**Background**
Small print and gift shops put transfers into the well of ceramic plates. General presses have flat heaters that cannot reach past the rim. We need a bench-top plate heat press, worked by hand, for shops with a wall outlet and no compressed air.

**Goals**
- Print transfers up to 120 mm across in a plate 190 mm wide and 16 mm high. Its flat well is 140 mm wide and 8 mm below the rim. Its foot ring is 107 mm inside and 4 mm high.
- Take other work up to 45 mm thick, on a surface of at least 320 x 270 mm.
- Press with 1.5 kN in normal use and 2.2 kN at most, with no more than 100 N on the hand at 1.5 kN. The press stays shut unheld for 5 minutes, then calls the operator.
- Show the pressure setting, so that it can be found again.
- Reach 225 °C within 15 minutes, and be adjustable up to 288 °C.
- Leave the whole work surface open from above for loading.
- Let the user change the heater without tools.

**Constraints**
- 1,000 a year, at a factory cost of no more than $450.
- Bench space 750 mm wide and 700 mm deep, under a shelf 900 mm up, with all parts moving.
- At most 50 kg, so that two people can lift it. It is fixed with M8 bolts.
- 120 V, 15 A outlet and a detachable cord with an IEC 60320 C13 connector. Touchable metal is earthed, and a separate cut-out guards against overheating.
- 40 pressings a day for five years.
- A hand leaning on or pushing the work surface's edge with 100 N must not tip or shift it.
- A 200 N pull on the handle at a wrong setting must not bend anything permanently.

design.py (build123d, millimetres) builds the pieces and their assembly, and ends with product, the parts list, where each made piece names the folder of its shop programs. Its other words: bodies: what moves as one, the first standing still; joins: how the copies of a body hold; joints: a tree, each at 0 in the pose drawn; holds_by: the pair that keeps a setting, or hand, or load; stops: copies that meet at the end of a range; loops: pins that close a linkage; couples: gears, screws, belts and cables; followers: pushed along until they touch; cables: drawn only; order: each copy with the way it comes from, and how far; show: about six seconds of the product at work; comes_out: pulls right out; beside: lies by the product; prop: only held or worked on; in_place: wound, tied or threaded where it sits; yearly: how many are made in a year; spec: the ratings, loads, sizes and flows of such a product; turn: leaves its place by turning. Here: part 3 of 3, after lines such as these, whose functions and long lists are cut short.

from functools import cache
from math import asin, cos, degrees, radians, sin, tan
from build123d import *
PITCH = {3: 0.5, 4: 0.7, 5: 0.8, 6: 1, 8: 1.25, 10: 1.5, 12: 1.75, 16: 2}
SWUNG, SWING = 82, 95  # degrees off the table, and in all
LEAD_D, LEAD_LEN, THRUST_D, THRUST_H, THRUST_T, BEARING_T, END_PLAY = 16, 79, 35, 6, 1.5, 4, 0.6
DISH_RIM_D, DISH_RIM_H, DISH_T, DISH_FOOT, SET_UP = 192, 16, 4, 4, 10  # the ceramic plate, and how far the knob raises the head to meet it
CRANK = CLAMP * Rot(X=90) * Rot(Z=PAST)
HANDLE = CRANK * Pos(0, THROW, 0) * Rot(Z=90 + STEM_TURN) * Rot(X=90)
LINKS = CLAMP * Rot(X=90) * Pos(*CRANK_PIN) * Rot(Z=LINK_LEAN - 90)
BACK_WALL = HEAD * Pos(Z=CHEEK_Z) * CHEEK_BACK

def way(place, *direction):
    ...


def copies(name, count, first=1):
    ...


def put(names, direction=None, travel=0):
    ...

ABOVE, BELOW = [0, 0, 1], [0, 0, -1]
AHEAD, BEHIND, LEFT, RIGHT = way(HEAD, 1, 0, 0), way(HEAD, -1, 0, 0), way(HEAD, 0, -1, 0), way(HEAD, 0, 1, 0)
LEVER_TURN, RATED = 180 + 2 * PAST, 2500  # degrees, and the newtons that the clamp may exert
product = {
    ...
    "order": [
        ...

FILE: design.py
        put("@panel", ABOVE, 100), put(copies("Panel screw", 2), AHEAD, 15),
        {"group": "left cheek", "steps": [put("Left cheek-1"), put("Clinch nut-1", way(BACK_WALL, 0, 0, 1), 10)]},
        {"group": "right cheek", "steps": [put("Right cheek-1"), put("Clinch nut-2", way(BACK_WALL, 0, 0, 1), 10), put(["Earth stud-3", "Power switch-1"], RIGHT, 25),
                                           put("Earth washer-3", LEFT, 15), put("Earth nut-3", LEFT, 15)]},
        put("@left cheek", LEFT, 30), put("@right cheek", RIGHT, 30),  # the left cheek is earthed through its screws' bare seats
        put(copies("Housing screw", 2), LEFT, 15), put(copies("Housing screw", 2, 3), RIGHT, 15), put(copies("Back screw", 2), way(BACK_WALL, 0, 0, -1), 15),

        {"group": "lever", "steps": [put("Crank-1"), put("Stem-1", way(HANDLE, 1, 0, 0), 30), put("Grip core-1", way(HANDLE, 1, 0, 0), 30), put("Grip-1", way(HANDLE, 1, 0, 0), 150)]},
        put("@lever", ABOVE, 60), put("Pivot pin-1", LEFT, 40), put(copies("E-clip", 2), way(CRANK, -1, 0, 0), 20),
        put("Link pin-1", LEFT, 50), put("Link-1", LEFT, 30), put("Link-2", RIGHT, 30), put(copies("E-clip", 2, 3), way(LINKS, -1, 0, 0), 20),
        {"group": "mount", "steps": [put("Heater mount-1"), put("Shaft-1", ABOVE, 30), put("Earth washer-6", BELOW, 20), put(["Shaft nut-1", "Bond screw-1"], BELOW, 20)]},
        {"group": "cover", "steps": [put("Cover-1"), put(copies("Guard standoff", 3), BELOW, 15)]},
        {"group": "heater", "steps": [put("Platen-1"), put(["Element-1", "Thermal cut-out-1", "Temperature sensor-1", "Earth washer-5"], ABOVE, 40),
                                      put([*copies("Element screw", 4), "Earth screw-2"], ABOVE, 30), put(["Lagging-1", *copies("Spacer", 3)], ABOVE, 30),
                                      put("@mount", ABOVE, 30), put(copies("Mount screw", 3), ABOVE, 40),
                                      put("@cover", ABOVE, 170), put(["Gland-1", "Earth washer-7"], ABOVE, 15), put("Bond screw-2", ABOVE, 15),
                                      put("Guard-1", ABOVE, 170), put(copies("Guard screw", 3), ABOVE, 15)]},
        put("@heater", BELOW, 150),
        {"group": "pin", "steps": [put("Release pin-1"), {"put": ["Pull ring-1"], "in_place": "opened"}]},
        put("@pin", LEFT, 50), put("Heater plug-1", BELOW, 20),
        put("Table-1", ABOVE, 30), put("Table pad-1", ABOVE, 20), put("Tray-1", ABOVE, 35), put("Centring disc-1", ABOVE, 20), put("Ceramic plate-1", ABOVE, 30),
        put("Cushion disc-1", ABOVE, 20),
    ],
    "show": [{"move": {"knob": SET_UP * 360 / PITCH[LEAD_D]}, "seconds": 2}, {"move": {"head.turn": -SWUNG}, "seconds": 1.2},
             {"move": {"lever": LEVER_TURN}, "seconds": 1.4}, {"move": {"lever": LEVER_TURN}, "seconds": 0.6}, {"move": {"lever": 0}, "seconds": 1}, {"move": {"head.turn": 0}, "seconds": 1}],
}
